People who print photos, make cards or keep scrapbooks want the sharp corners of their sheets rounded, because square corners crease and catch. They need a corner rounder punch that stands on a desk. The user slides one corner of a sheet in until it stops, presses once with a thumb, and turns the sheet to the next corner.

The hand must stay off the print, and most of the sheet must stay in view. The curve has to run cleanly into both edges, without tears or folds. The punch must not tip when it is pressed. It must keep its offcuts and be emptied without a tool. It is used indoors, sometimes by children, who will lean on it with a whole hand or pick it up by the part that moves. It sells through craft shops at a low price and is also sent by post, so cost, size and mass all count.

| Need | Target or limit |
|---|---|
| Yearly volume | 100,000 |
| Sheet | one at a time, square corner, office paper to 250 g/m² card (0.3 mm) |
| Corner radius | one fixed value, 6 to 12.5 mm |
| Step between the curve and a straight edge | at most 0.15 mm |
| Thumb force on the heaviest card | at most 40 N |
| Whole hand pressing down | 200 N, no lasting damage |
| Pull upward on the moving part | 60 N, no lasting damage |
| Working life | 10,000 corners |
| Overall size | at most 115 × 75 × 40 mm |
| Mass | at most 60 g |
| Factory cost, packed | at most 1.50 euros |

## Design

**What one corner asks for**

I choose a 10 mm radius, near the middle of the range. It takes 4.1 mm off the tip over a curve 15.7 mm long (10 × π/2). I estimate 25 N at the blade for office paper and 75 to 120 N for the heaviest card, both still to be tested. The hard cases are the 40 N thumb limit and a whole hand of 200 N.

**1. Where the hinge goes**

- A straight plunger has no gain, so card would need about 100 N plus the spring.
- A hinge at the rear, 20 mm from the cut and 60 mm from the thumb, fits the depth limit. It gives a gain of 3 and nearly meets 40 N. But lever and hand would then lie over the print.
- I put the hinge at the front, with two arms running back along the sheet's edges to a pad behind the corner. The V between them leaves the deck open.

From hinge to nose is 32 mm and to the pad 41 mm, a gain of 1.3. Card then needs about 65 to 100 N: 75/1.3 to 120/1.3, plus 6 N of spring. Using the full 75 mm of depth would raise the gain only to 1.6, or about 70 N for a 100 N cut. The shortfall is the price of keeping the hand off the print. Since 40 N would take a gain of 2.2 to 3.5 (75/34 to 120/34), the buyer must say whether 65 to 100 N will do for the heaviest card or the range should end at thinner card.

**2. A flat blade that cuts like scissors**

The blade is a flat plate with a round-ended notch, set at 10° at rest. Its edge crosses the die at two points, which run from the flanks to the middle of the nose. This keeps the sheet centred and needs no formed steel.

As the edge passes the die's face, its apex is only 0.36 mm higher than the start of the curve (2.8 mm × sin 7.3°). Card of 0.3 mm therefore loads most of the curve at once. Twice the slope would still load about two thirds of it, and would lengthen the stroke.

The hinge lies 13.4 mm below the die's face. A blade on that arc moves away from the die as it sinks, by 0.66 mm at the nose, so it doesn't rub. At rest the notch's curve stands 1.0 to 1.5 mm above the deck for the sheet to enter. The blade's tips stay about 0.6 mm below the die's face, so the blade can't land on top of the die.

**3. A gap of 0.03 mm in a plastic punch**

Mouldings scatter by about ±0.2 mm. A machined metal frame could hold the gap, but not at this price. So the die is set on each punch:

- Two heels on the base back the blade and take the thrust of the cut.
- The pivot sockets are slots with 0.1 mm of play each way in height and 0.5 mm fore and aft. The heels, not the hinge, place the blade.
- The die's 3.7 mm holes sit on 3.1 mm pegs, so it can shift 0.3 mm each way. The worst sum of errors is 0.2 + 0.02 + 0.02 + 0.05 = 0.29 mm. That spares 0.01 mm on a guessed scatter, so the first mouldings must show whether it is enough.
- An M3 countersunk screw and a nylon-insert nut clamp the die.

The die can then leave the line of the guides, which is still to be mended (see the check).

**4. Light bodies that carry a whole hand**

Base, lever and cover are ABS, mostly with 2 mm walls. The plastic weighs about 33 g, the 42 g of the whole less 9 g of steel. The same bodies in zinc, even at half the wall, would weigh about 100 g and break the mass limit.

A hand of 200 N on a stalled blade puts about 260 N on the die. A chute with two ribs carries the nose down towards the rim. The pivots hold the lever down with 260 − 200 = 60 N, or 30 N each. That is about 5 MPa at the root of a 5 mm stub (30 N × 1.8 mm / 11.5 mm³), so the stubs are moulded on and no steel pins are bought.

At the end of the 6° stroke the pad lands on the heels, with the whole edge at least 1.7 mm under the die's face. A low tail reaches 10 mm behind the centre of the pressed pad, but a press on the pad's very rear rim would fall about 1 mm behind it and could tip the punch. So a lip 2 mm thick runs 3 mm further out, to the back and both sides, and follows the pad's rim from below. The pressed rim stays about 2 mm above it.

**5. Return and upper stop**

The spring has 0.6 mm wire, 8 mm outside diameter and 6 active coils, a rate of 0.54 N/mm. Compressed from 20 to 12.5 mm, it gives 4.1 N at rest. It gives 6.6 N pressed, at 7.8 mm, clear of its solid length of about 4.8 mm.

It surrounds a post of the lever that passes through the base. A collar-head screw in the post's end stops the rise. A 60 N pull at the pad's rear rim, with the spring's 4 N, puts 76 N on this screw, or 4.0 MPa in the 18.9 mm² of plastic around its hole. A moulded hook would need a window in the lever.

**6. Offcuts**

They fall through the chute on to a snap-in cover. The chute's walls end 0.2 mm above it, so offcuts of 0.1 mm paper may slip out at the tail; the walls must reach lower. The cover ends short of the tail, which leaves an opening for a fingernail.

**Making, at 100,000 a year**

- **Base:** injection moulded, with two side slides for the sockets and the undersides of the ears. Guides, pegs and die seat lie in one mould half, so the parting doesn't shift them against each other.
- **Lever:** injection moulded square to the blade's seat, with two front and two rear slides around the stubs.
- **Cover:** injection moulded in a straight-pull tool. The plate is open under the barbs.
- **Die and blade:** 1.2 mm stainless steel 420, pierced and blanked from strip, hardened, then ground. Their tips are rounded for the blanking punch.
- **Spring:** coiled from spring wire, plated and baked.
- **Bought:** M3 × 16 countersunk screw, M3 washer and nylon-insert nut; two 2.2 × 9.5 mm tapping screws; one ST2.9 × 9.5 collar-head screw.

**Assembly**

1. Lay the die on its pegs, fit screw, washer and nut loosely, and push the die to the front.
2. Press the blade on to the lever's pegs and drive its two screws. Drop the spring over the post.
3. Spread the arms and snap the stubs into the sockets. Swing the lever shut and drive the stop screw from below.
4. Hold the lever a third of the way down with the blade back on the heels. Slide the die into the notch until it nips a 0.04 mm feeler on each side, then tighten the nut.
5. Snap in the cover and make a test cut.

**Check against the brief**

| Target | Verdict |
|---|---|
| Sheet range and clean cut | To be tested. The plastic gives: I estimate that the gap opens to 0.07 mm on paper and 0.10 to 0.15 mm on card. That is at least a third of the sheet's thickness, against about a tenth in usual shearing: the heels and the die's seat must be stiffened, by an amount still to be worked out, and tests must show whether the set gap of 0.03 mm is small enough for 0.1 mm paper |
| Hand off the print, sheet in view | Met: the pad lies behind the cut, and the V is open over the deck |
| Radius | Met, 10 mm (6 to 12.5 mm) |
| Step at the edges, 0.15 mm | Missed at the ends of the die's setting: 0.21 mm (0.3/√2), and up to 0.3 mm if it also shifts sideways. It is 0.14 mm at a 0.2 mm shift. The peg holes must become slots that let the die slide only fore and aft, and the lever's post needs more side play, so that the blade can centre itself on the die. Pegs and heels must be moulded closer to size, until both shifts add up to at most 0.21 mm (0.15 × √2) even at the die's tips, where a turn of the die counts most. Slots on two pegs side by side don't stop that turn, so what holds it has still to be worked out. The model that follows has none of the changes asked for in this text; they, with the costing and the buyer's answer on card, hold up its release |
| Thumb force, 40 N | Missed on the heaviest card, about 65 to 100 N. Paper needs about 25 N |
| Whole hand, 200 N | Missed as it stands: single sharp corners may reach 40 MPa in tension and 58 MPa in compression, and may whiten. They must be rounded; how far each can be has to be worked out, and the test with 200 N comes after that |
| Pull, 60 N | To be tested |
| Life, 10,000 corners | To be tested. Hardened edges serve it, and the die can be set again |
| Size | Met, 100 × 65 × 34 mm (limit 115 × 75 × 40 mm) |
| Mass | Met, 42 g (limit 60 g) |
| No tipping | Met for a thumb anywhere on the pad: even on its very rear rim the press falls about 2 mm inside the lip's edge (3 − 1) |
| Emptying without a tool | Not shown yet: there is a fingernail opening, but the pull, about 7 to 10 N, is to be tested. The clips hold on ramps, so a hard knock may free them; a drop test must show whether the ramps have to be flatter |
| Cost | Not costed: parts, assembly, setting of each die and packing must be added up before release. Moulded pivots, flat blanked steel and a set die in place of a precise frame serve it |
| Volume | Moulding and blanking serve it; the time to set each die has to be worked out |

design.py (build123d, millimetres) builds the pieces and their assembly, and ends with product, the parts list, where each made piece names the folder of its shop programs. Its other words: bodies: what moves as one, the first standing still; joins: how the copies of a body hold; joints: a tree, each at 0 in the pose drawn; stops: copies that meet at the end of a range; springs: their two ends; order: each copy with the way it comes from, and how far; show: about six seconds of the product at work; yearly: how many are made in a year; spec: the ratings, loads, sizes and flows of such a product; turn: leaves its place by turning.

FILE: design.py
"""Desktop corner rounder: a V-shaped lever shears a sheet's corner over a round-nosed die."""
from math import cos, hypot, radians, sin, sqrt, tan

from build123d import *


WALL, DRAFT, RIB, STOUT_RIB, PILOT = 2, 1, 1.2, 1.6, 0.8  # PILOT: hole of a thread-forming screw, over its diameter
LEAN = tan(radians(DRAFT))

# Base. Origin: on the floor under the corner of the sheet, whose square edges lie on y = -|x|.
DECK_Z, DECK_ROUND, CORNER_ROUND = 21, 1.2, 0.5
SIDE_X, SIDE_Y, SIDE_WALL = 41.2, -41.5, 3
WAVE_MIDDLE, WAVE_TURN = (0, -44.4), (10, -45)
GUIDE_T, GUIDE_FRONT, GUIDE_END, GUIDE_ROUND = 2.8, -40.7, 19.4, 0.7
GUIDE_TOP = [(-42, 27.4), (-30, 26.8), (-15, 24.4)]  # y, z
EAR_X, EAR_Z = 44, 16.8
GROOVE_H, GROOVE_DEEP = 4, 0.5
OVAL_Y, OVAL_A, OVAL_B, OVAL_DEEP = -32.4, 9.1, 5.9, 0.4
PLINTH_Z, PLINTH_CORNER = 11.5, 10.4  # low part behind the guides
TAIL_Y, TAIL_R, TAIL_BLEND, TAIL_LIP = 7.7, 8.5, 115, 3  # the lip keeps a press on the pad's rim from tipping the punch
SEAT_BACK = 0.7  # the die overhangs its seat
CHUTE_W, CHUTE_L, CHUTE_Y, CHUTE_TOP, CHUTE_ROUND = 17, 19.5, 2.8, 18, 1  # its walls lead the offcuts down and carry the die's nose
BOSS_D, BOSS_Z, RIB_Z, WALLS_Z = 8, 10.5, 14, 2  # under the die
HEEL_X, HEEL_T, HEEL_END, HEEL_LEAD = 4.7, 2.7, 10.5, 0.4  # two heels take the blade's thrust, and the pad lands on them
HINGE_Y, HINGE_Z = -36, 7.5
STUB_X, STUB_D, STUB_L, STUB_TAPER = 42, 5, 3.5, 8  # tapered pivots
SOCKET_PLAY, SOCKET_FLOAT = 0.1, 0.5  # each way, in height and fore and aft: the sockets hold the lever down, and the heels place it

# Die and its screw, placed as on the base
CUT_R, STEEL_T = 10, 1.2
FACE_Z = DECK_Z - 0.1  # die, pegs and screw stay under the deck, so that the sheet doesn't catch
EDGE_ANGLE = 60  # ground bevel of both cutting edges
CENTRE_Y, DIE_Z = -CUT_R * sqrt(2), FACE_Z - STEEL_T
DIE_FRONT, BOW_X, BOW_Y = -19, 11.4, -22
DIE_PLAY = 0.3  # the setting: the die and its screw shift so far each way until the nut clamps them
TIP_ROUND = 0.7  # the pointed tips of die and blade are rounded for the blanking punch
PEG_X, PEG_Y, PEG_D = 7.6, -16.5, 3.1
PEG_HOLE = PEG_D + 2 * DIE_PLAY
BOLT_D, BOLT_L, BOLT_PITCH, HEAD_D, SINK_D = 3, 16, 0.5, 5.5, 6.3  # die screw ISO 7046 M3 x 16
SINK_HOLE, BOLT_PLAY = 4.7, DIE_PLAY + 0.1  # the screw passes clear through the base
WASHER_D, WASHER_HOLE, WASHER_T = 7, 3.2, 0.5  # ISO 7089 M3
NUT_AF, NUT_HEX, NUT_H, NUT_RING = 5.5, 2.4, 4, 5.2  # nylon-insert nut ISO 10511 M3

# Lever and blade. Origin: on the hinge axis, z square to the blade.
TILT, SWING = 10, 6  # slope of the blade at rest, and the lever's stroke
CROWN_R, CROWN_AT, TOP_T = 250, (-34, -223), 2.4
END_Y, RIM_Z, DEEPEST = -4, 10, -9
BAND_IN, BAND_OUT, BAND_BLEND, BAND_STEP, BAND_ROUND = 36.7, 39.4, 55, 0.8, 0.4
PAD_FLARE = 0.4  # what the draft adds to the pad and the band at the skirt's rim
PAD_Y, PAD_R, RING_A, RING_B, RING_W, RING_DEEP = 43.5, 11, 8.9, 8.5, 0.5, 0.3
ARM_ROWS = [  # y, half width, width of the shoulder, depth of its rounding
    (-6, 50.3, 9.5, 1.8), (2, 46.5, 11, 2.5), (9, 41.7, 12.5, 3.5), (16, 35.4, 13.5, 4), (23, 28.6, 13, 4),
    (30, 22.6, 11, 4), (36, 18, 9, 3.5), (42, 13.8, 7.5, 3), (49, 8.4, 5.5, 3)]
KNOB_X, KNOB_Y, KNOB_D, KNOB_H, KNOB_ROUND = 14.7, 27.9, 4.7, 2.4, 0.8
BLOCK_X, BLOCK_R, BLOCK_TOP, BLOCK_KNEE = 41.6, 4, 7.6, (47, 3.9)  # the top slopes down to the skirt
CORE_X, CORE_D, CORE_L, CORE_TOP = 44.2, 2.2, 3.8, 3.2  # the blocks are cored from below
BLOCK_PLAN = [(BLOCK_X, -3), (47, END_Y + 0.3), (49.6, END_Y + 0.3), (45.3, 3.8), (BLOCK_X, 3.8)]
WAY_W, WAY_H, WAY_ROUND = 5, 6.2, 1.2  # notches in the skirts behind the stubs
TIE_T = 1.4  # ribs over the blade
BLADE_Z, BLADE_X = 9.4, 18.9
BLADE_REAR, BLADE_CORNER, BLADE_ROUND, BACK_ANGLE = 38.5, 48, 3, 75  # the back is ground to lie flat on the heels
FLANK_X = (13, 21)  # where the arcs of the notch's flanks end
LOCK_X, LOCK_Y, LOCK_D = 10, 33.5, 2  # pegs that place the blade
PEG_TAPER, PEG_TIGHT = 5, 0.06  # they enter freely and are tight at the root
# The blade runs between the die and the heels, which keep the gap. Each punch has its die set to a feeler of CUT_GAP + HEEL_PLAY.
CUT_GAP, HEEL_PLAY = 0.03, 0.01
TAPPER_D, TAPPER_L, TAPPER_HOLE = 2.2, 9.5, 2.4  # blade screws
SEAT_Z = BLADE_Z + STEEL_T
HAND_N, PULL_N = 200, 60  # a whole hand on the pad, and a pull against the stop screw

# Return spring, on a post of the lever that passes through the plinth; a screw in its end stops the rise
WIRE, SPRING_D, COILS, SPRING_FREE, SPRING_FITTED, SPRING_Y, SPRING_Z = 0.6, 8, 6, 20, 12.5, 44.5, -3
POST_D, POST_Z, SLOT_L, SLOT_W = 6.1, -5.1, 6.8, 6
SCREW_D, SCREW_L, SCREW_PITCH, COLLAR_D, COLLAR_T = 2.9, 9.5, 1.1, 7.5, 0.6  # stop screw DIN 968 ST2.9 x 9.5

# Cover that keeps the offcuts; it ends short of the tail, where a fingernail pulls it off its two clips
COVER_T, COVER_Z, COVER_PLAY, COVER_END, LIP_T = 1.6, 0.2, 0.2, 7, 1.2
CLIP_X, CLIP_Y, CLIP_W, CLIP_T, CLIP_BARB, CLIP_RAMP, CLIP_SLOT = 14, -8.5, 6, 1.1, 0.7, 35, (8.4, 2)

LEVER_AT = Location((0, HINGE_Y, HINGE_Z), (TILT, 0, 0))
SPRING_AT = LEVER_AT * Pos(0, SPRING_Y, SPRING_Z)
STOP_AT = LEVER_AT * Location((0, SPRING_Y, POST_Z), (180, 0, 0))
HEEL_R = hypot(BLADE_REAR, BLADE_Z) + HEEL_PLAY
RELIEF = STEEL_T / tan(radians(EDGE_ANGLE))
END = Plane((0, END_Y, 0), z_dir=(0, 1, -LEAN))  # front faces of the arms
CLIPS = [Location((side * CLIP_X, CLIP_Y), -90 * side) for side in (1, -1)]  # back to back, on the edges that they catch


def pair(x, y=0, z=0):
    return [(x, y, z), (-x, y, z)]


def hung(plan, root, tip, draft=DRAFT):
    """Ribs or bosses that grow downward from the height root to the height tip."""
    with BuildPart() as ribs:
        extrude(plan.sketch, root - tip, dir=(0, 0, 1), taper=draft)
    return Location((0, 0, root), (0, 180, 0)) * ribs.part


def on_blade(x, y):
    """The point of the blade's underside that swings through this point of the die's face."""
    return x, sqrt((y - HINGE_Y) ** 2 + (FACE_Z - HINGE_Z) ** 2 - BLADE_Z ** 2)


def vee(corner, radius=0, grow=0, reach=60):
    """All that lies in front of a square V with a rounded nose, grown by so much."""
    y = corner + grow * sqrt(2)
    with BuildSketch() as plan:
        Polygon((0, y), (-reach, y - reach), (reach, y - reach), align=None)
        if radius:
            fillet(plan.vertices().sort_by(Axis.Y)[-1], radius + grow)
    return plan.sketch


def nose(grow=0):
    """The sheet as it is cut, and so the die's edge."""
    return vee(0, CUT_R, grow)


def notch(grow=0):
    """The blade's edge. Its arcs follow the die's edge, so that the two keep one gap from the horns to the apex."""
    out = CUT_GAP + grow
    arc = [((CUT_R + out) * sin(radians(a)), CENTRE_Y + (CUT_R + out) * cos(radians(a))) for a in (0, 30, 45)]
    apex, first, *others = [on_blade(x, y) for x, y in arc + [(x, out * sqrt(2) - x) for x in FLANK_X]]
    with BuildSketch() as plan:
        with BuildLine():
            edge = TangentArc(apex, first, tangent=(1, 0))
            for point in others:
                edge = TangentArc(edge @ 1, point, tangent=edge % 1)
            Polyline(edge @ 1, (FLANK_X[-1], 0), (0, 0))
            mirror(about=Plane.YZ)
        make_face()
    return plan.sketch


def notch_between(*levels):
    """All that lies in front of the notch between two heights; each is given with how far the notch is grown there."""
    with BuildPart() as body:
        for z, grow in levels:
            with BuildSketch(Plane.XY.offset(z)):
                add(notch(grow))
        loft(ruled=True)
    return body.part


def footprint(inset=0):
    """The base's outline on the floor: wavy front, short sides, plinth and tail."""
    with BuildSketch() as plan:
        with BuildLine():
            trough = TangentArc(WAVE_MIDDLE, WAVE_TURN, tangent=(1, 0))
            TangentArc(WAVE_TURN, (SIDE_X, SIDE_Y), tangent=trough % 1)
            Polyline((SIDE_X, SIDE_Y), (SIDE_X, PLINTH_CORNER - SIDE_X), (0, PLINTH_CORNER))
            mirror(about=Plane.YZ)
        make_face()
        with Locations(Location((0, TAIL_Y), -90)):
            Circle(TAIL_R)
        fillet(plan.vertices().filter_by_position(Axis.Y, 0, TAIL_Y), TAIL_BLEND)
        fillet(plan.vertices().filter_by_position(Axis.Y, HINGE_Y, -GUIDE_END), 2 * WALL)
        if inset:
            offset(amount=-inset, kind=Kind.INTERSECTION)
    return plan.sketch


def die_bay(grow=0):
    """All that lies between the guides' ends, behind the die's bowed front border."""
    with BuildSketch() as plan:
        with BuildLine():
            ThreePointArc((-BOW_X, DIE_FRONT - grow), (0, BOW_Y - grow), (BOW_X, DIE_FRONT - grow))
            Polyline((BOW_X, DIE_FRONT - grow), (GUIDE_END + grow, DIE_FRONT - grow), (GUIDE_END + grow, TAIL_Y), (0, TAIL_Y))
            mirror(about=Plane.YZ)
        make_face()
    return plan.sketch


def behind_deck(inset=0):
    """The air over the plinth."""
    with BuildPart() as air:
        with BuildSketch(Plane.XY.offset(PLINTH_Z - inset)):
            Rectangle(140, 140)
        extrude(amount=DECK_Z)
        with BuildSketch(Plane.XY.offset(PLINTH_Z - inset)):
            add(vee(0, grow=GUIDE_T - inset))
            add(die_bay(inset), mode=Mode.SUBTRACT)
            add(nose(-SEAT_BACK - inset))
        extrude(amount=DECK_Z, taper=DRAFT, mode=Mode.SUBTRACT)
    return air.part


def base_room(wall=WALL):
    """The hollow under the plinth and the deck."""
    with BuildPart() as room:
        with BuildSketch():
            add(footprint(wall))
            Rectangle(2 * (SIDE_X - wall * SIDE_WALL / WALL), 100, mode=Mode.INTERSECT)
        extrude(amount=DECK_Z - wall, taper=DRAFT)
        fillet(room.edges().group_by(Axis.Z)[-1].filter_by_position(Axis.Y, 2 * SIDE_Y, GUIDE_FRONT), wall / 4)
        add(behind_deck(wall), mode=Mode.SUBTRACT)
        with BuildSketch(Plane.XY.offset(DIE_Z - wall)):
            add(die_bay(1.1 * wall))
        extrude(amount=WALL, mode=Mode.SUBTRACT)
    return room.part


def guide_walls():
    """Both guides above the ears' undersides; their inner faces meet at a right angle."""
    with BuildPart() as guides:
        with BuildSketch(Plane.XY.offset(PLINTH_Z)) as plan:
            add(vee(0, grow=GUIDE_T))
            add(vee(0, grow=(PLINTH_Z - DECK_Z) * LEAN), mode=Mode.SUBTRACT)
            with Locations((GUIDE_END, GUIDE_FRONT)):
                Rectangle(EAR_X - GUIDE_END, -GUIDE_FRONT, align=Align.MIN, mode=Mode.INTERSECT)
            fillet(plan.vertices().group_by(Axis.Y)[0].sort_by(Axis.X)[0], WALL)
        extrude(amount=DECK_Z, taper=DRAFT)
        with BuildSketch(Plane.YZ):
            with BuildLine():
                ThreePointArc(*GUIDE_TOP)
                Polyline(GUIDE_TOP[-1], (GUIDE_TOP[-1][0], EAR_Z), (GUIDE_TOP[0][0], EAR_Z), GUIDE_TOP[0])
            make_face()
        extrude(amount=2 * EAR_X, both=True, mode=Mode.INTERSECT)
        fillet(guides.faces().filter_by(GeomType.CYLINDER).sort_by(Axis.Z)[-1].edges().sort_by(Axis.X)[:2], GUIDE_ROUND)
        mirror(about=Plane.YZ)
    return guides.part


def chute():
    """The opening for the offcuts, behind the die's nose."""
    with BuildSketch() as plan:
        with Locations((0, CHUTE_Y)):
            Rectangle(CHUTE_W, 2 * CUT_R, align=(Align.CENTER, Align.MAX))
        add(nose(-SEAT_BACK), mode=Mode.SUBTRACT)
        fillet(plan.vertices().filter_by(lambda v: abs(v.X) > CHUTE_W / 2 - 0.1), CHUTE_ROUND)
    return plan.sketch


def chute_outside():
    """The outside of the chute's walls, which start in the wall under the die."""
    with BuildSketch() as plan:
        with Locations((0, CHUTE_Y + WALL)):
            Rectangle(CHUTE_W + 2 * WALL, CHUTE_L, align=(Align.CENTER, Align.MAX))
        fillet(plan.vertices().group_by(Axis.Y)[-1], WALL + CHUTE_ROUND)
    return plan.sketch


def blade_path():
    """All that the blade's back sweeps over the chute as it swings about the hinge."""
    swept = Solid.make_cylinder(HEEL_R, 2 * BLADE_X, Plane((-BLADE_X, HINGE_Y, HINGE_Z), (0, 1, 0), (1, 0, 0)))
    return swept.split(Plane.XY.offset(CHUTE_TOP))


def under_plinth():
    """The chute's walls run on down to the cover. With two ribs they carry the die's nose out to the rim."""
    with BuildPart() as walls:
        with BuildSketch(mode=Mode.PRIVATE) as plan:
            add(chute_outside())
        add(hung(plan, DIE_Z, WALLS_Z))
        with BuildSketch(mode=Mode.PRIVATE) as plan, Locations((0, CENTRE_Y)):
            Rectangle(2 * SIDE_X, STOUT_RIB)
        add(hung(plan, DIE_Z, WALLS_Z, DRAFT / 2))
        with BuildSketch(), Locations((0, CHUTE_Y + 0.2)):
            Rectangle(CHUTE_W + 0.4, CHUTE_L + WALL, align=(Align.CENTER, Align.MAX))
        extrude(amount=DECK_Z, taper=DRAFT, mode=Mode.SUBTRACT)
    return walls.part


def on_plinth():
    """The two heels, the chute's walls that tie them to the die's seat, and the spring's seat between them."""
    with BuildPart() as heels:
        with BuildSketch(Plane.XY.offset(PLINTH_Z)), Locations(*pair(HEEL_X + HEEL_T / 2, HEEL_END)):
            Rectangle(HEEL_T, HEEL_END + WALL, align=(Align.CENTER, Align.MAX))
        extrude(amount=DECK_Z, taper=DRAFT / 2)
        add(LEVER_AT * Rot(X=-SWING) * crown(TOP_T), mode=Mode.INTERSECT)
        add(blade_path(), mode=Mode.SUBTRACT)
        chamfer(heels.edges().filter_by(Axis.X).group_by(Axis.Z)[-1], HEEL_LEAD)
    with BuildPart() as walls:
        with BuildSketch(Plane.XY.offset(PLINTH_Z)):
            add(chute_outside())
        extrude(amount=CHUTE_TOP - PLINTH_Z, taper=DRAFT)
        Box(2 * HEEL_X + HEEL_T, CHUTE_L, 2 * DECK_Z, align=(Align.CENTER, Align.MIN, Align.CENTER), mode=Mode.SUBTRACT)
    with BuildPart() as seat:
        with BuildSketch(Plane.XY.offset(PLINTH_Z)), Locations((0, SPRING_AT.position.Y)):
            Circle(HEEL_X + HEEL_T / 4)
        extrude(amount=2 * WALL, taper=DRAFT)
        split(bisect_by=Plane(SPRING_AT), keep=Keep.BOTTOM)
    return [heels.part, walls.part, seat.part]


def stubs():
    """The lever's two pivots, about their axis."""
    with BuildPart() as cones:
        with Locations(Location((STUB_X, 0, 0), (0, -90, 0))):
            Cone(STUB_D / 2, STUB_D / 2 - STUB_L * tan(radians(STUB_TAPER)), STUB_L, align=(Align.CENTER, Align.CENTER, Align.MIN))
        mirror(about=Plane.YZ)
    return cones.part


def sockets():
    """The level slots in the base's sides in which the pivots turn."""
    with BuildPart() as slots:
        with BuildSketch(Plane((STUB_X, HINGE_Y, HINGE_Z), (0, 1, 0), (-1, 0, 0))):
            SlotOverall(STUB_D + 2 * SOCKET_FLOAT, STUB_D + 2 * SOCKET_PLAY)
        extrude(amount=STUB_L + WALL, taper=STUB_TAPER)
        mirror(about=Plane.YZ)
    return slots.part


def make_base():
    with BuildPart() as room:
        add(base_room())
        # screw boss under the die, ribbed to the nose and the flanks
        with BuildSketch(mode=Mode.PRIVATE) as boss, Locations((0, CENTRE_Y)):
            Circle(BOSS_D / 2)
        add(hung(boss, DECK_Z, BOSS_Z), mode=Mode.SUBTRACT)
        with BuildSketch(mode=Mode.PRIVATE) as ribs, Locations((0, CENTRE_Y)):
            Rectangle(2 * GUIDE_END, RIB)
            Rectangle(RIB, CUT_R, align=(Align.CENTER, Align.MIN))
        add(hung(ribs, DECK_Z, RIB_Z), mode=Mode.SUBTRACT)
        add(under_plinth(), mode=Mode.SUBTRACT)
    with BuildPart() as recess:
        with BuildSketch(Plane.XY.offset(PLINTH_Z - WALL)), Locations((0, STOP_AT.position.Y)):
            Circle(COLLAR_D / 2 + 0.3)
        extrude(amount=2 * WALL, taper=DRAFT)
        split(bisect_by=Plane(STOP_AT))
    with BuildPart() as base:
        add(footprint().face())
        extrude(amount=DECK_Z, taper=DRAFT)
        fillet(base.edges().group_by(Axis.Z)[-1], DECK_ROUND)
        upright = base.edges().filter_by(lambda e: e.bounding_box().size.Z > WALL)
        fillet(upright.filter_by_position(Axis.Y, SIDE_Y - 1, GUIDE_FRONT), CORNER_ROUND)
        add(behind_deck(), mode=Mode.SUBTRACT)
        add(guide_walls())
        # die seat with its two pegs, and the oval panel
        with BuildSketch(Plane.XY.offset(DIE_Z)):
            add(die_bay(DIE_PLAY))
            Rectangle(2 * GUIDE_END, 100, mode=Mode.INTERSECT)
        extrude(amount=DECK_Z - DIE_Z, mode=Mode.SUBTRACT)
        with BuildSketch(Plane.XY.offset(DIE_Z)), Locations(*pair(PEG_X, PEG_Y)):
            Circle(PEG_D / 2)
        extrude(amount=STEEL_T, taper=DRAFT)
        with BuildSketch(Plane.XY.offset(DECK_Z)), Locations((0, OVAL_Y)):
            Ellipse(OVAL_A, OVAL_B)
        extrude(amount=-OVAL_DEEP, mode=Mode.SUBTRACT)
        add(on_plinth())
        # the tail's lip, under the pad's rim
        with BuildSketch(), Locations(Location((0, TAIL_Y), -90)):
            Circle(TAIL_R + TAIL_LIP)
        extrude(amount=WALL, taper=DRAFT)
        # hollow, rebate for the cover, face for the stop screw, and the chute
        add(room.part, mode=Mode.SUBTRACT)
        add(footprint(LIP_T).face())
        extrude(amount=COVER_Z + COVER_T, taper=DRAFT, mode=Mode.SUBTRACT)
        add(recess.part, mode=Mode.SUBTRACT)
        with BuildSketch(Plane.XY.offset(PLINTH_Z - WALL)):
            add(chute())
        extrude(amount=CHUTE_TOP - PLINTH_Z + WALL, taper=DRAFT, mode=Mode.SUBTRACT)
        # slots for the lever's post and the cover's clips
        with BuildSketch(Plane.XY.offset(PLINTH_Z - WALL)), Locations((0, SPRING_AT.position.Y + 0.2)):
            SlotOverall(SLOT_L, SLOT_W, rotation=90)
        extrude(amount=3 * WALL, mode=Mode.SUBTRACT)
        with BuildSketch(Plane.XY.offset(PLINTH_Z)), Locations(*CLIPS):
            Rectangle(*CLIP_SLOT, align=(Align.CENTER, Align.MAX))
        extrude(amount=-WALL, mode=Mode.SUBTRACT)
        # pivot sockets, the grooves by which the arms are prised out of them, and the die screw's hole
        add(sockets(), mode=Mode.SUBTRACT)
        with Locations(*pair(SIDE_X, HINGE_Y, HINGE_Z)):
            Box(2 * GROOVE_DEEP, 2 * GROOVE_H, GROOVE_H, align=(Align.CENTER, Align.MAX, Align.CENTER), mode=Mode.SUBTRACT)
        with Locations((0, CENTRE_Y, DIE_Z)):
            CounterSinkHole(BOLT_D / 2 + BOLT_PLAY, SINK_D / 2 - STEEL_T + BOLT_PLAY, DIE_Z - BOSS_Z, 90)
    return base.part


def level(z):
    """The height z over the floor, as a plane of the lever."""
    return Plane.XY.rotated((-TILT, 0, 0)).offset(z - HINGE_Z)


def crown(below=0):
    """All that lies under the lever's arched top."""
    return Solid.make_cylinder(CROWN_R - below, 120, Plane((-60, *CROWN_AT), (0, 1, 0), (1, 0, 0)))


def crown_z(y):
    return CROWN_AT[1] + sqrt(CROWN_R ** 2 - (y - CROWN_AT[0]) ** 2)


def hood(wall=0):
    """Shoulders and skirts of both arms as one body; with a wall, the room inside."""
    with BuildPart() as body:
        for y, half, shoulder, rounding in ARM_ROWS:
            top, x0, x1 = crown_z(y) - BAND_STEP - 0.75 * wall, half - shoulder, half - 1.3 * wall
            knee = top - 1.1
            skirt = [(x1 + 1.5 * LEAN * (knee - z), z) for z in (knee - rounding, DEEPEST)]
            with BuildSketch(Plane.XZ.offset(-y)):
                with BuildLine():
                    Bezier((x0, top), (x0 + shoulder / 3, top), (x1, knee), skirt[0])
                    Line(*skirt)
                    mirror(about=Plane.YZ)
                    Line((-x0, top), (x0, top))
                    Line((-skirt[1][0], DEEPEST), skirt[1])
                make_face()
        loft()
    return body.part


def lever_room(wall=WALL):
    with BuildPart() as room:
        with BuildSketch(Plane.XY.offset(DEEPEST + 0.5)), Locations(Location((0, PAD_Y), -90)):
            Circle(PAD_R + PAD_FLARE - wall)
        extrude(amount=30, taper=DRAFT)
        add(hood(wall))
        add(crown(wall * TOP_T / WALL), mode=Mode.INTERSECT)
    return room.part

def hinge_blocks():
    """They turn inward from the skirts' ends, under the guides' ears, and carry the pivots."""
    with BuildPart() as blocks:
        with BuildSketch(mode=Mode.PRIVATE) as plan:
            Polygon(*BLOCK_PLAN, align=None)
        add(hung(plan, BLOCK_TOP + 1, DEEPEST))
        mirror(about=Plane.YZ)
        with BuildSketch(Plane.XZ.rotated((2 * DRAFT, 0, 0))):
            with BuildLine():
                Polyline((0, BLOCK_TOP), (BLOCK_X, BLOCK_TOP), BLOCK_KNEE, (60, BLOCK_KNEE[1]), (60, DEEPEST), (0, DEEPEST))
                mirror(about=Plane.YZ)
            make_face()
        extrude(amount=2 * BLOCK_R, both=True, mode=Mode.INTERSECT)
        with BuildSketch(Plane.YZ):
            Rectangle(2 * BLOCK_R, 2 * BLOCK_TOP, align=(Align.CENTER, Align.MIN))
            Circle(BLOCK_R)
        extrude(amount=60, both=True, mode=Mode.INTERSECT)
    return blocks.part


def stub_ways():
    """Notches in the rims of the skirts, through which the mould reaches the backs of the stubs."""
    reach = 20
    with BuildPart() as ways:
        with BuildSketch(Plane.XZ.offset(-reach)), Locations(*pair(STUB_X - WAY_W / 2)):
            RectangleRounded(WAY_W, WAY_H, WAY_ROUND)
        extrude(amount=reach, taper=DRAFT / 2)
    return ways.part

def lever_ribs():
    """All that stands inside the lever, down to the blade's seat and the spring's."""
    root = crown_z(on_blade(BLADE_X, -BLADE_X)[1])
    flare = (root - SEAT_Z) * LEAN
    with BuildPart() as ribs:
        # the apex wall backs the whole edge; ribs tie it to the skirts and to the pad
        with BuildSketch(mode=Mode.PRIVATE) as seat:
            Rectangle(2 * BLADE_X - 0.4, SPRING_Y, align=(Align.CENTER, Align.MIN))
        add(hung(seat, root, SEAT_Z))
        add(notch_between((SEAT_Z, RELIEF + WALL - flare), (root, RELIEF + WALL)), mode=Mode.INTERSECT)
        with BuildSketch(mode=Mode.PRIVATE) as ties, Locations((0, 0), *pair(LOCK_X), *pair(KNOB_X)):
            Rectangle(TIE_T, SPRING_Y, align=(Align.CENTER, Align.MIN))
        add(hung(ties, root, SEAT_Z, DRAFT / 2))
        with BuildSketch(mode=Mode.PRIVATE) as bosses:
            with Locations(*pair(KNOB_X, KNOB_Y)):
                Circle(KNOB_D / 2 + 0.1)
            with Locations(*pair(LOCK_X, LOCK_Y)):
                Circle(LOCK_D / 2 + 0.6)
        add(hung(bosses, root, SEAT_Z))
        add(notch_between((SEAT_Z, RELIEF), (root, RELIEF - flare)), mode=Mode.SUBTRACT)
        # crossed ribs under the pad: the spring's seat
        with BuildSketch(mode=Mode.PRIVATE) as cross, Locations((0, SPRING_Y)):
            Rectangle(SPRING_D + 0.4, STOUT_RIB)
            Rectangle(STOUT_RIB, SPRING_D + 0.4)
        add(hung(cross, crown_z(PAD_Y - PAD_R), SPRING_Z + SPRING_FITTED))
    return ribs.part


def make_lever():
    with BuildPart() as knobs:  # they close the bosses of the blade screws
        with BuildSketch(Plane.XY.offset(SEAT_Z)), Locations((KNOB_X, KNOB_Y)):
            Circle(KNOB_D / 2 + 0.1)
        extrude(amount=20, taper=DRAFT)
        add(crown(-KNOB_H), mode=Mode.INTERSECT)
        fillet(knobs.faces().sort_by(Axis.Z)[-1].edges(), KNOB_ROUND)
        mirror(about=Plane.YZ)
    with BuildPart() as arms:
        add(hood())
        split(bisect_by=END)
        fillet(arms.faces().sort_by(Axis.Y)[0].edges().sort_by(Axis.Z)[1:], BAND_ROUND)
    with BuildPart() as lever:
        # raised band that widens into the pad
        with BuildSketch(Plane.XY.offset(DEEPEST + 1)) as band:
            add(vee(BAND_OUT, reach=BAND_OUT - END_Y + 1))
            with Locations(Location((0, PAD_Y), -90)):
                Circle(PAD_R)
            fillet(band.vertices().filter_by_position(Axis.Y, 0, PAD_Y), BAND_BLEND)
            offset(amount=PAD_FLARE, kind=Kind.INTERSECTION)
        extrude(amount=40, taper=DRAFT)
        add(crown(), mode=Mode.INTERSECT)
        split(bisect_by=END)
        add(arms.part)
        split(bisect_by=level(RIM_Z))
        # the open V over the deck, and the ring on the pad
        with BuildSketch(Plane.XY.offset(DEEPEST)):
            add(notch(RELIEF / 3))
            Rectangle(2 * BLADE_X, 100, mode=Mode.INTERSECT)
            add(vee(BAND_IN, 2 * CUT_R))
        extrude(amount=40, mode=Mode.SUBTRACT)
        top = lever.faces().filter_by(GeomType.CYLINDER).sort_by(SortBy.AREA)[-1]
        fillet(top.edges(), BAND_ROUND)
        with BuildPart(mode=Mode.SUBTRACT):
            with BuildSketch(), Locations((0, PAD_Y)):
                Ellipse(RING_A, RING_B)
                Ellipse(RING_A - RING_W, RING_B - RING_W, mode=Mode.SUBTRACT)
            extrude(amount=30)
            add(crown(RING_DEEP), mode=Mode.SUBTRACT)
        add(knobs.part)
        add(lever_room() - lever_ribs(), mode=Mode.SUBTRACT)
        add(stub_ways(), mode=Mode.SUBTRACT)
        add([hinge_blocks(), stubs()])
        with BuildSketch(Plane.XY.offset(-BLOCK_R)), Locations(*pair(CORE_X)):
            SlotOverall(CORE_L, CORE_D, rotation=90)
        extrude(amount=BLOCK_R + CORE_TOP, taper=DRAFT, mode=Mode.SUBTRACT)
        # pegs for the blade, post for the spring, and the screws' holes
        with BuildSketch(mode=Mode.PRIVATE) as pegs, Locations(*pair(LOCK_X, LOCK_Y)):
            Circle((LOCK_D + PEG_TIGHT) / 2)
        add(hung(pegs, SEAT_Z, BLADE_Z, PEG_TAPER))
        with BuildSketch(mode=Mode.PRIVATE) as post, Locations((0, SPRING_Y)):
            Circle(POST_D / 2)
        add(hung(post, crown_z(SPRING_Y) - TOP_T / 2, POST_Z))
        for places, z, d, deep in ((pair(KNOB_X, KNOB_Y), SEAT_Z, TAPPER_D, TAPPER_L - STEEL_T + 1),
                                   ([(0, SPRING_Y)], POST_Z, SCREW_D, crown_z(SPRING_Y) - TOP_T - POST_Z)):
            with BuildSketch(Plane.XY.offset(z)), Locations(*places):
                Circle((PILOT * d + TAPPER_L * LEAN / 2) / 2)
            extrude(amount=deep, taper=DRAFT / 2, mode=Mode.SUBTRACT)
    return lever.part


def die_outline(stock=0):
    with BuildSketch() as plan:
        add(nose(stock))
        add(die_bay(), mode=Mode.INTERSECT)
        fillet([v for v in plan.vertices() if abs(v.X) > CUT_R], TIP_ROUND)
    return plan.sketch


def make_die():
    with BuildPart() as die:
        with BuildSketch():
            add(die_outline())
            with Locations(*pair(PEG_X, PEG_Y)):
                Circle(PEG_HOLE / 2, mode=Mode.SUBTRACT)
        extrude(amount=STEEL_T)
        with Locations((0, CENTRE_Y, STEEL_T)):
            CounterSinkHole(SINK_HOLE / 2, SINK_D / 2, STEEL_T, 90)
        # relief under the cutting edge
        with BuildSketch(mode=Mode.PRIVATE) as edge:
            add(nose())
        add(hung(edge, STEEL_T, 0, 90 - EDGE_ANGLE), mode=Mode.INTERSECT)
    return die.part


def blade_outline(stock=0):
    with BuildSketch() as plan:
        add(vee(BLADE_CORNER))
        with Locations((0, BLADE_REAR + stock)):
            Rectangle(2 * BLADE_X, BLADE_REAR, align=(Align.CENTER, Align.MAX), mode=Mode.INTERSECT)
        fillet(plan.vertices().filter_by_position(Axis.Y, 1, BLADE_REAR + 1), BLADE_ROUND)
        add(notch(-stock), mode=Mode.SUBTRACT)
        fillet(plan.vertices().group_by(Axis.Y)[0], TIP_ROUND)
    return plan.sketch


def make_blade():
    with BuildPart() as blade:
        with BuildSketch():
            add(blade_outline())
            with Locations(*pair(KNOB_X, KNOB_Y)):
                Circle(TAPPER_HOLE / 2, mode=Mode.SUBTRACT)
            with Locations(*pair(LOCK_X, LOCK_Y)):
                Circle(LOCK_D / 2, mode=Mode.SUBTRACT)
        extrude(amount=STEEL_T)
        # bevels of the back and of the cutting edge
        split(bisect_by=Plane(Location((0, BLADE_REAR, 0), (180 - BACK_ANGLE, 0, 0))))
        add(notch_between((0, 0), (STEEL_T, RELIEF)), mode=Mode.SUBTRACT)
    return blade.part


def clip_reliefs():
    """The room under the barbs of the cover's clips."""
    rise = tan(radians(CLIP_RAMP))
    with BuildPart() as reliefs:
        with BuildSketch(*[clip * Plane.YZ.location for clip in CLIPS]):
            Polygon((-0.2, COVER_Z), (CLIP_BARB + 0.4, COVER_Z), (CLIP_BARB + 0.2, PLINTH_Z + (CLIP_BARB + 0.2) * rise), (-0.1, PLINTH_Z - 0.1 * rise), align=None)
        extrude(amount=CLIP_W / 2 + 0.5, both=True)
    return reliefs.part


def make_cover():
    with BuildPart() as cover:
        with BuildSketch(Plane.XY.offset(COVER_Z)):
            add(footprint(LIP_T + COVER_PLAY))
            split(bisect_by=Plane.XZ.offset(-COVER_END))
        extrude(amount=COVER_T)
        for clip in CLIPS:
            with BuildPart():
                with BuildSketch(clip * Pos(0, CLIP_BARB, COVER_Z)):
                    Rectangle(CLIP_W, CLIP_T + CLIP_BARB + 0.2, align=(Align.CENTER, Align.MAX))
                extrude(amount=PLINTH_Z + 2.4, taper=DRAFT / 2)
                split(bisect_by=Plane(clip * Pos(0, CLIP_BARB, PLINTH_Z + CLIP_BARB) * Rot(X=120)))
        add(clip_reliefs(), mode=Mode.SUBTRACT)
    return cover.part


def make_spring():
    with BuildPart() as spring:
        with BuildSketch():
            Circle(SPRING_D / 2)
            Circle(SPRING_D / 2 - WIRE, mode=Mode.SUBTRACT)
        extrude(amount=SPRING_FITTED)
    return spring.part


def make_die_screw():
    """Countersunk machine screw with a cross recess."""
    with BuildPart() as screw:
        with BuildSketch(Plane.XZ):
            Polygon((0, -BOLT_L), (BOLT_D / 2, -BOLT_L), (BOLT_D / 2, (BOLT_D - SINK_D) / 2),
                    (HEAD_D / 2, (HEAD_D - SINK_D) / 2), (HEAD_D / 2, 0), (0, 0), align=None)
        revolve(axis=Axis.Z)
        with BuildSketch(Plane.XZ.rotated((0, 0, 45)), Plane.XZ.rotated((0, 0, -45))):
            Polygon((-0.5, -1.7), (0.5, -1.7), (1.6, 0), (-1.6, 0), align=None)
        extrude(amount=0.35, both=True, mode=Mode.SUBTRACT)
    return screw.part


def make_die_washer():
    with BuildPart() as washer:
        with BuildSketch():
            Circle(WASHER_D / 2)
            Circle(WASHER_HOLE / 2, mode=Mode.SUBTRACT)
        extrude(amount=WASHER_T)
    return washer.part


def make_die_nut():
    with BuildPart() as nut:
        with BuildSketch():
            RegularPolygon(NUT_AF / 2, 6, major_radius=False)
        extrude(amount=NUT_HEX)
        Cylinder(NUT_RING / 2, NUT_H, align=(Align.CENTER, Align.CENTER, Align.MIN))
        Hole(BOLT_D / 2)
    return nut.part


def make_blade_screw():
    # pan head without its cross recess
    with BuildPart() as screw:
        with BuildSketch(Plane.XZ):
            Polygon((0, -TAPPER_L), (0.2, -TAPPER_L), (TAPPER_D / 2, 1.8 - TAPPER_L), (TAPPER_D / 2, 0), (2.1, 0), (2.1, 1.1), (1.4, 1.8), (0, 1.8), align=None)
        revolve(axis=Axis.Z)
    return screw.part


def make_stop_screw():
    # pan head with a collar, without its cross recess
    with BuildPart() as screw:
        with BuildSketch(Plane.XZ):
            Polygon((0, -SCREW_L), (1, -SCREW_L), (SCREW_D / 2, 1.5 - SCREW_L), (SCREW_D / 2, 0), (COLLAR_D / 2, 0), (COLLAR_D / 2, COLLAR_T),
                    (HEAD_D / 2, COLLAR_T), (HEAD_D / 2 - 0.7, 2.3), (0, 2.3), align=None)
        revolve(axis=Axis.Z)
    return screw.part


if __name__ == "__main__":
    blade_screw = make_blade_screw()
    assembly = Compound(children=[
        Location() * make_base(),  # Base-1
        Location() * make_cover(),  # Cover-1
        Pos(0, 0, DIE_Z) * make_die(),  # Die-1
        Pos(0, CENTRE_Y, FACE_Z) * make_die_screw(),  # Die screw-1
        Pos(0, CENTRE_Y, BOSS_Z - WASHER_T) * make_die_washer(),  # Die washer-1
        Location((0, CENTRE_Y, BOSS_Z - WASHER_T), (180, 0, 0)) * make_die_nut(),  # Die nut-1
        SPRING_AT * make_spring(),  # Spring-1
        LEVER_AT * make_lever(),  # Lever-1
        LEVER_AT * Pos(0, 0, BLADE_Z) * make_blade(),  # Blade-1
        *[LEVER_AT * Location(at, (180, 0, 0)) * blade_screw for at in pair(KNOB_X, KNOB_Y, BLADE_Z)],  # Blade screw
        STOP_AT * make_stop_screw(),  # Stop screw-1
    ])

UP = [0, -sin(radians(TILT)), cos(radians(TILT))]
DOWN = [-v for v in UP]
product = {
    "name": "Corner rounder punch",
    "yearly": 100000,
    "pieces": {
        "Base": {"folder": "base", "material": "ABS", "finish": "#aebbd6 plastic"},
        "Lever": {"folder": "lever", "material": "ABS", "finish": "#111a55 plastic"},
        "Cover": {"folder": "cover", "material": "ABS", "finish": "#aebbd6 plastic"},
        "Die": {"folder": "die", "material": "stainless steel 420", "finish": "stainless steel"},
        "Blade": {"folder": "blade", "material": "stainless steel 420", "finish": "stainless steel"},
        "Spring": {"folder": "spring", "material": "spring steel", "finish": "zinc steel"},
        "Die screw": {"bought": f"countersunk cross-recess screw ISO 7046 M{BOLT_D} x {BOLT_L}", "material": "steel", "finish": "nickel", "grams": 0.8,
                      "threads": [{"male": True, "d": BOLT_D, "pitch": BOLT_PITCH, "from": [0, 0, (BOLT_D - SINK_D) / 2], "to": [0, 0, -BOLT_L]}]},
        "Die washer": {"bought": f"ISO7089 M{BOLT_D}"},
        "Die nut": {"bought": f"ISO10511 M{BOLT_D}"},
        "Blade screw": {"bought": f"TAPPING {TAPPER_D}x{TAPPER_L}"},
        "Stop screw": {"bought": f"collar-head cross-recess tapping screw DIN 968 ST{SCREW_D} x {SCREW_L} F", "material": "steel", "finish": "zinc steel", "grams": 0.8,
                       "threads": [{"male": True, "d": SCREW_D, "pitch": -SCREW_PITCH, "from": [0, 0, 0], "to": [0, 0, -SCREW_L]}]},
    },
    "bodies": {"base": ["Base-1", "Cover-1", "Die-1", "Die screw-1", "Die washer-1", "Die nut-1"],
               "lever": ["Lever-1", "Blade-1", "Blade screw-1", "Blade screw-2", "Stop screw-1"]},
    "joins": [["Cover-1", "Base-1", "snap"], ["Lever-1", "Base-1", "snap"]],
    "joints": [{"name": "press", "type": "hinge", "on": "base", "moves": "lever", "at": [0, HINGE_Y, HINGE_Z], "axis": [-1, 0, 0], "range": [0, SWING]}],
    "stops": [{"joint": "press", "at": 0, "between": ["Stop screw-1", "Base-1"]}, {"joint": "press", "at": SWING, "between": ["Lever-1", "Base-1"]}],
    "springs": [{"copy": "Spring-1", "from": ["base", SPRING_AT.position], "to": ["lever", (SPRING_AT * Pos(0, 0, SPRING_FITTED)).position]}],
    "order": [
        {"put": ["Base-1"]},
        {"put": ["Die-1"], "from": [0, 0, 1], "travel": 15},
        {"put": ["Die screw-1"], "from": [0, 0, 1], "travel": 20},
        {"put": ["Die washer-1"], "from": [0, 0, -1], "travel": 20},
        # The nut is only run up, so that the die still slides; the die is pushed to the front, out of the blade's way.
        {"put": ["Die nut-1"], "from": [0, 0, -1], "travel": 20},
        {"group": "head", "steps": [
            {"put": ["Lever-1"]},
            {"put": ["Blade-1"], "from": DOWN, "travel": 25},
            {"put": ["Blade screw-1", "Blade screw-2"], "from": DOWN, "travel": 25},
            {"put": ["Spring-1"], "from": DOWN, "travel": 25}]},
        # The head lies upside down, with the spring on its post and its arms held apart. It meets the base a little open and behind
        # its place, and is pushed home until the stubs snap in; swung shut, it puts the post through the plinth and the blade before the heels.
        {"put": ["@head"], "turn": {"at": [0, HINGE_Y, HINGE_Z], "axis": [1, 0, 0], "angle": 5}, "path": [[0, 4, 0], [0, 0, 30]]},
        {"put": ["Stop screw-1"], "from": DOWN, "travel": 25},
        # Before the cover goes on, the die is set. The lever is held by the pad's rear rim, a third down and back on the heels. The die is slid
        # straight into the notch until it nips a feeler on each side, and the nut is tightened an eighth of a turn past snug while the screw is held.
        {"put": ["Cover-1"], "from": [0, 0, -1], "travel": 20},
    ],
    "spec": {"size": [100, 65, 34], "grams": 42, "loads": [
        {"joint": "press", "newtons": HAND_N},
        {"on": "Lever-1", "newtons": HAND_N, "way": [0, 0, -1], "at": (LEVER_AT * Pos(0, PAD_Y, crown_z(PAD_Y))).position},
        {"on": "Lever-1", "newtons": PULL_N, "way": [0, 0, 1], "at": (LEVER_AT * Pos(0, PAD_Y + PAD_R, 0)).position}]},
    "show": [{"move": {"press": to}, "seconds": seconds} for to, seconds in [(SWING, 1.2), (0, 0.8)] * 3],
}
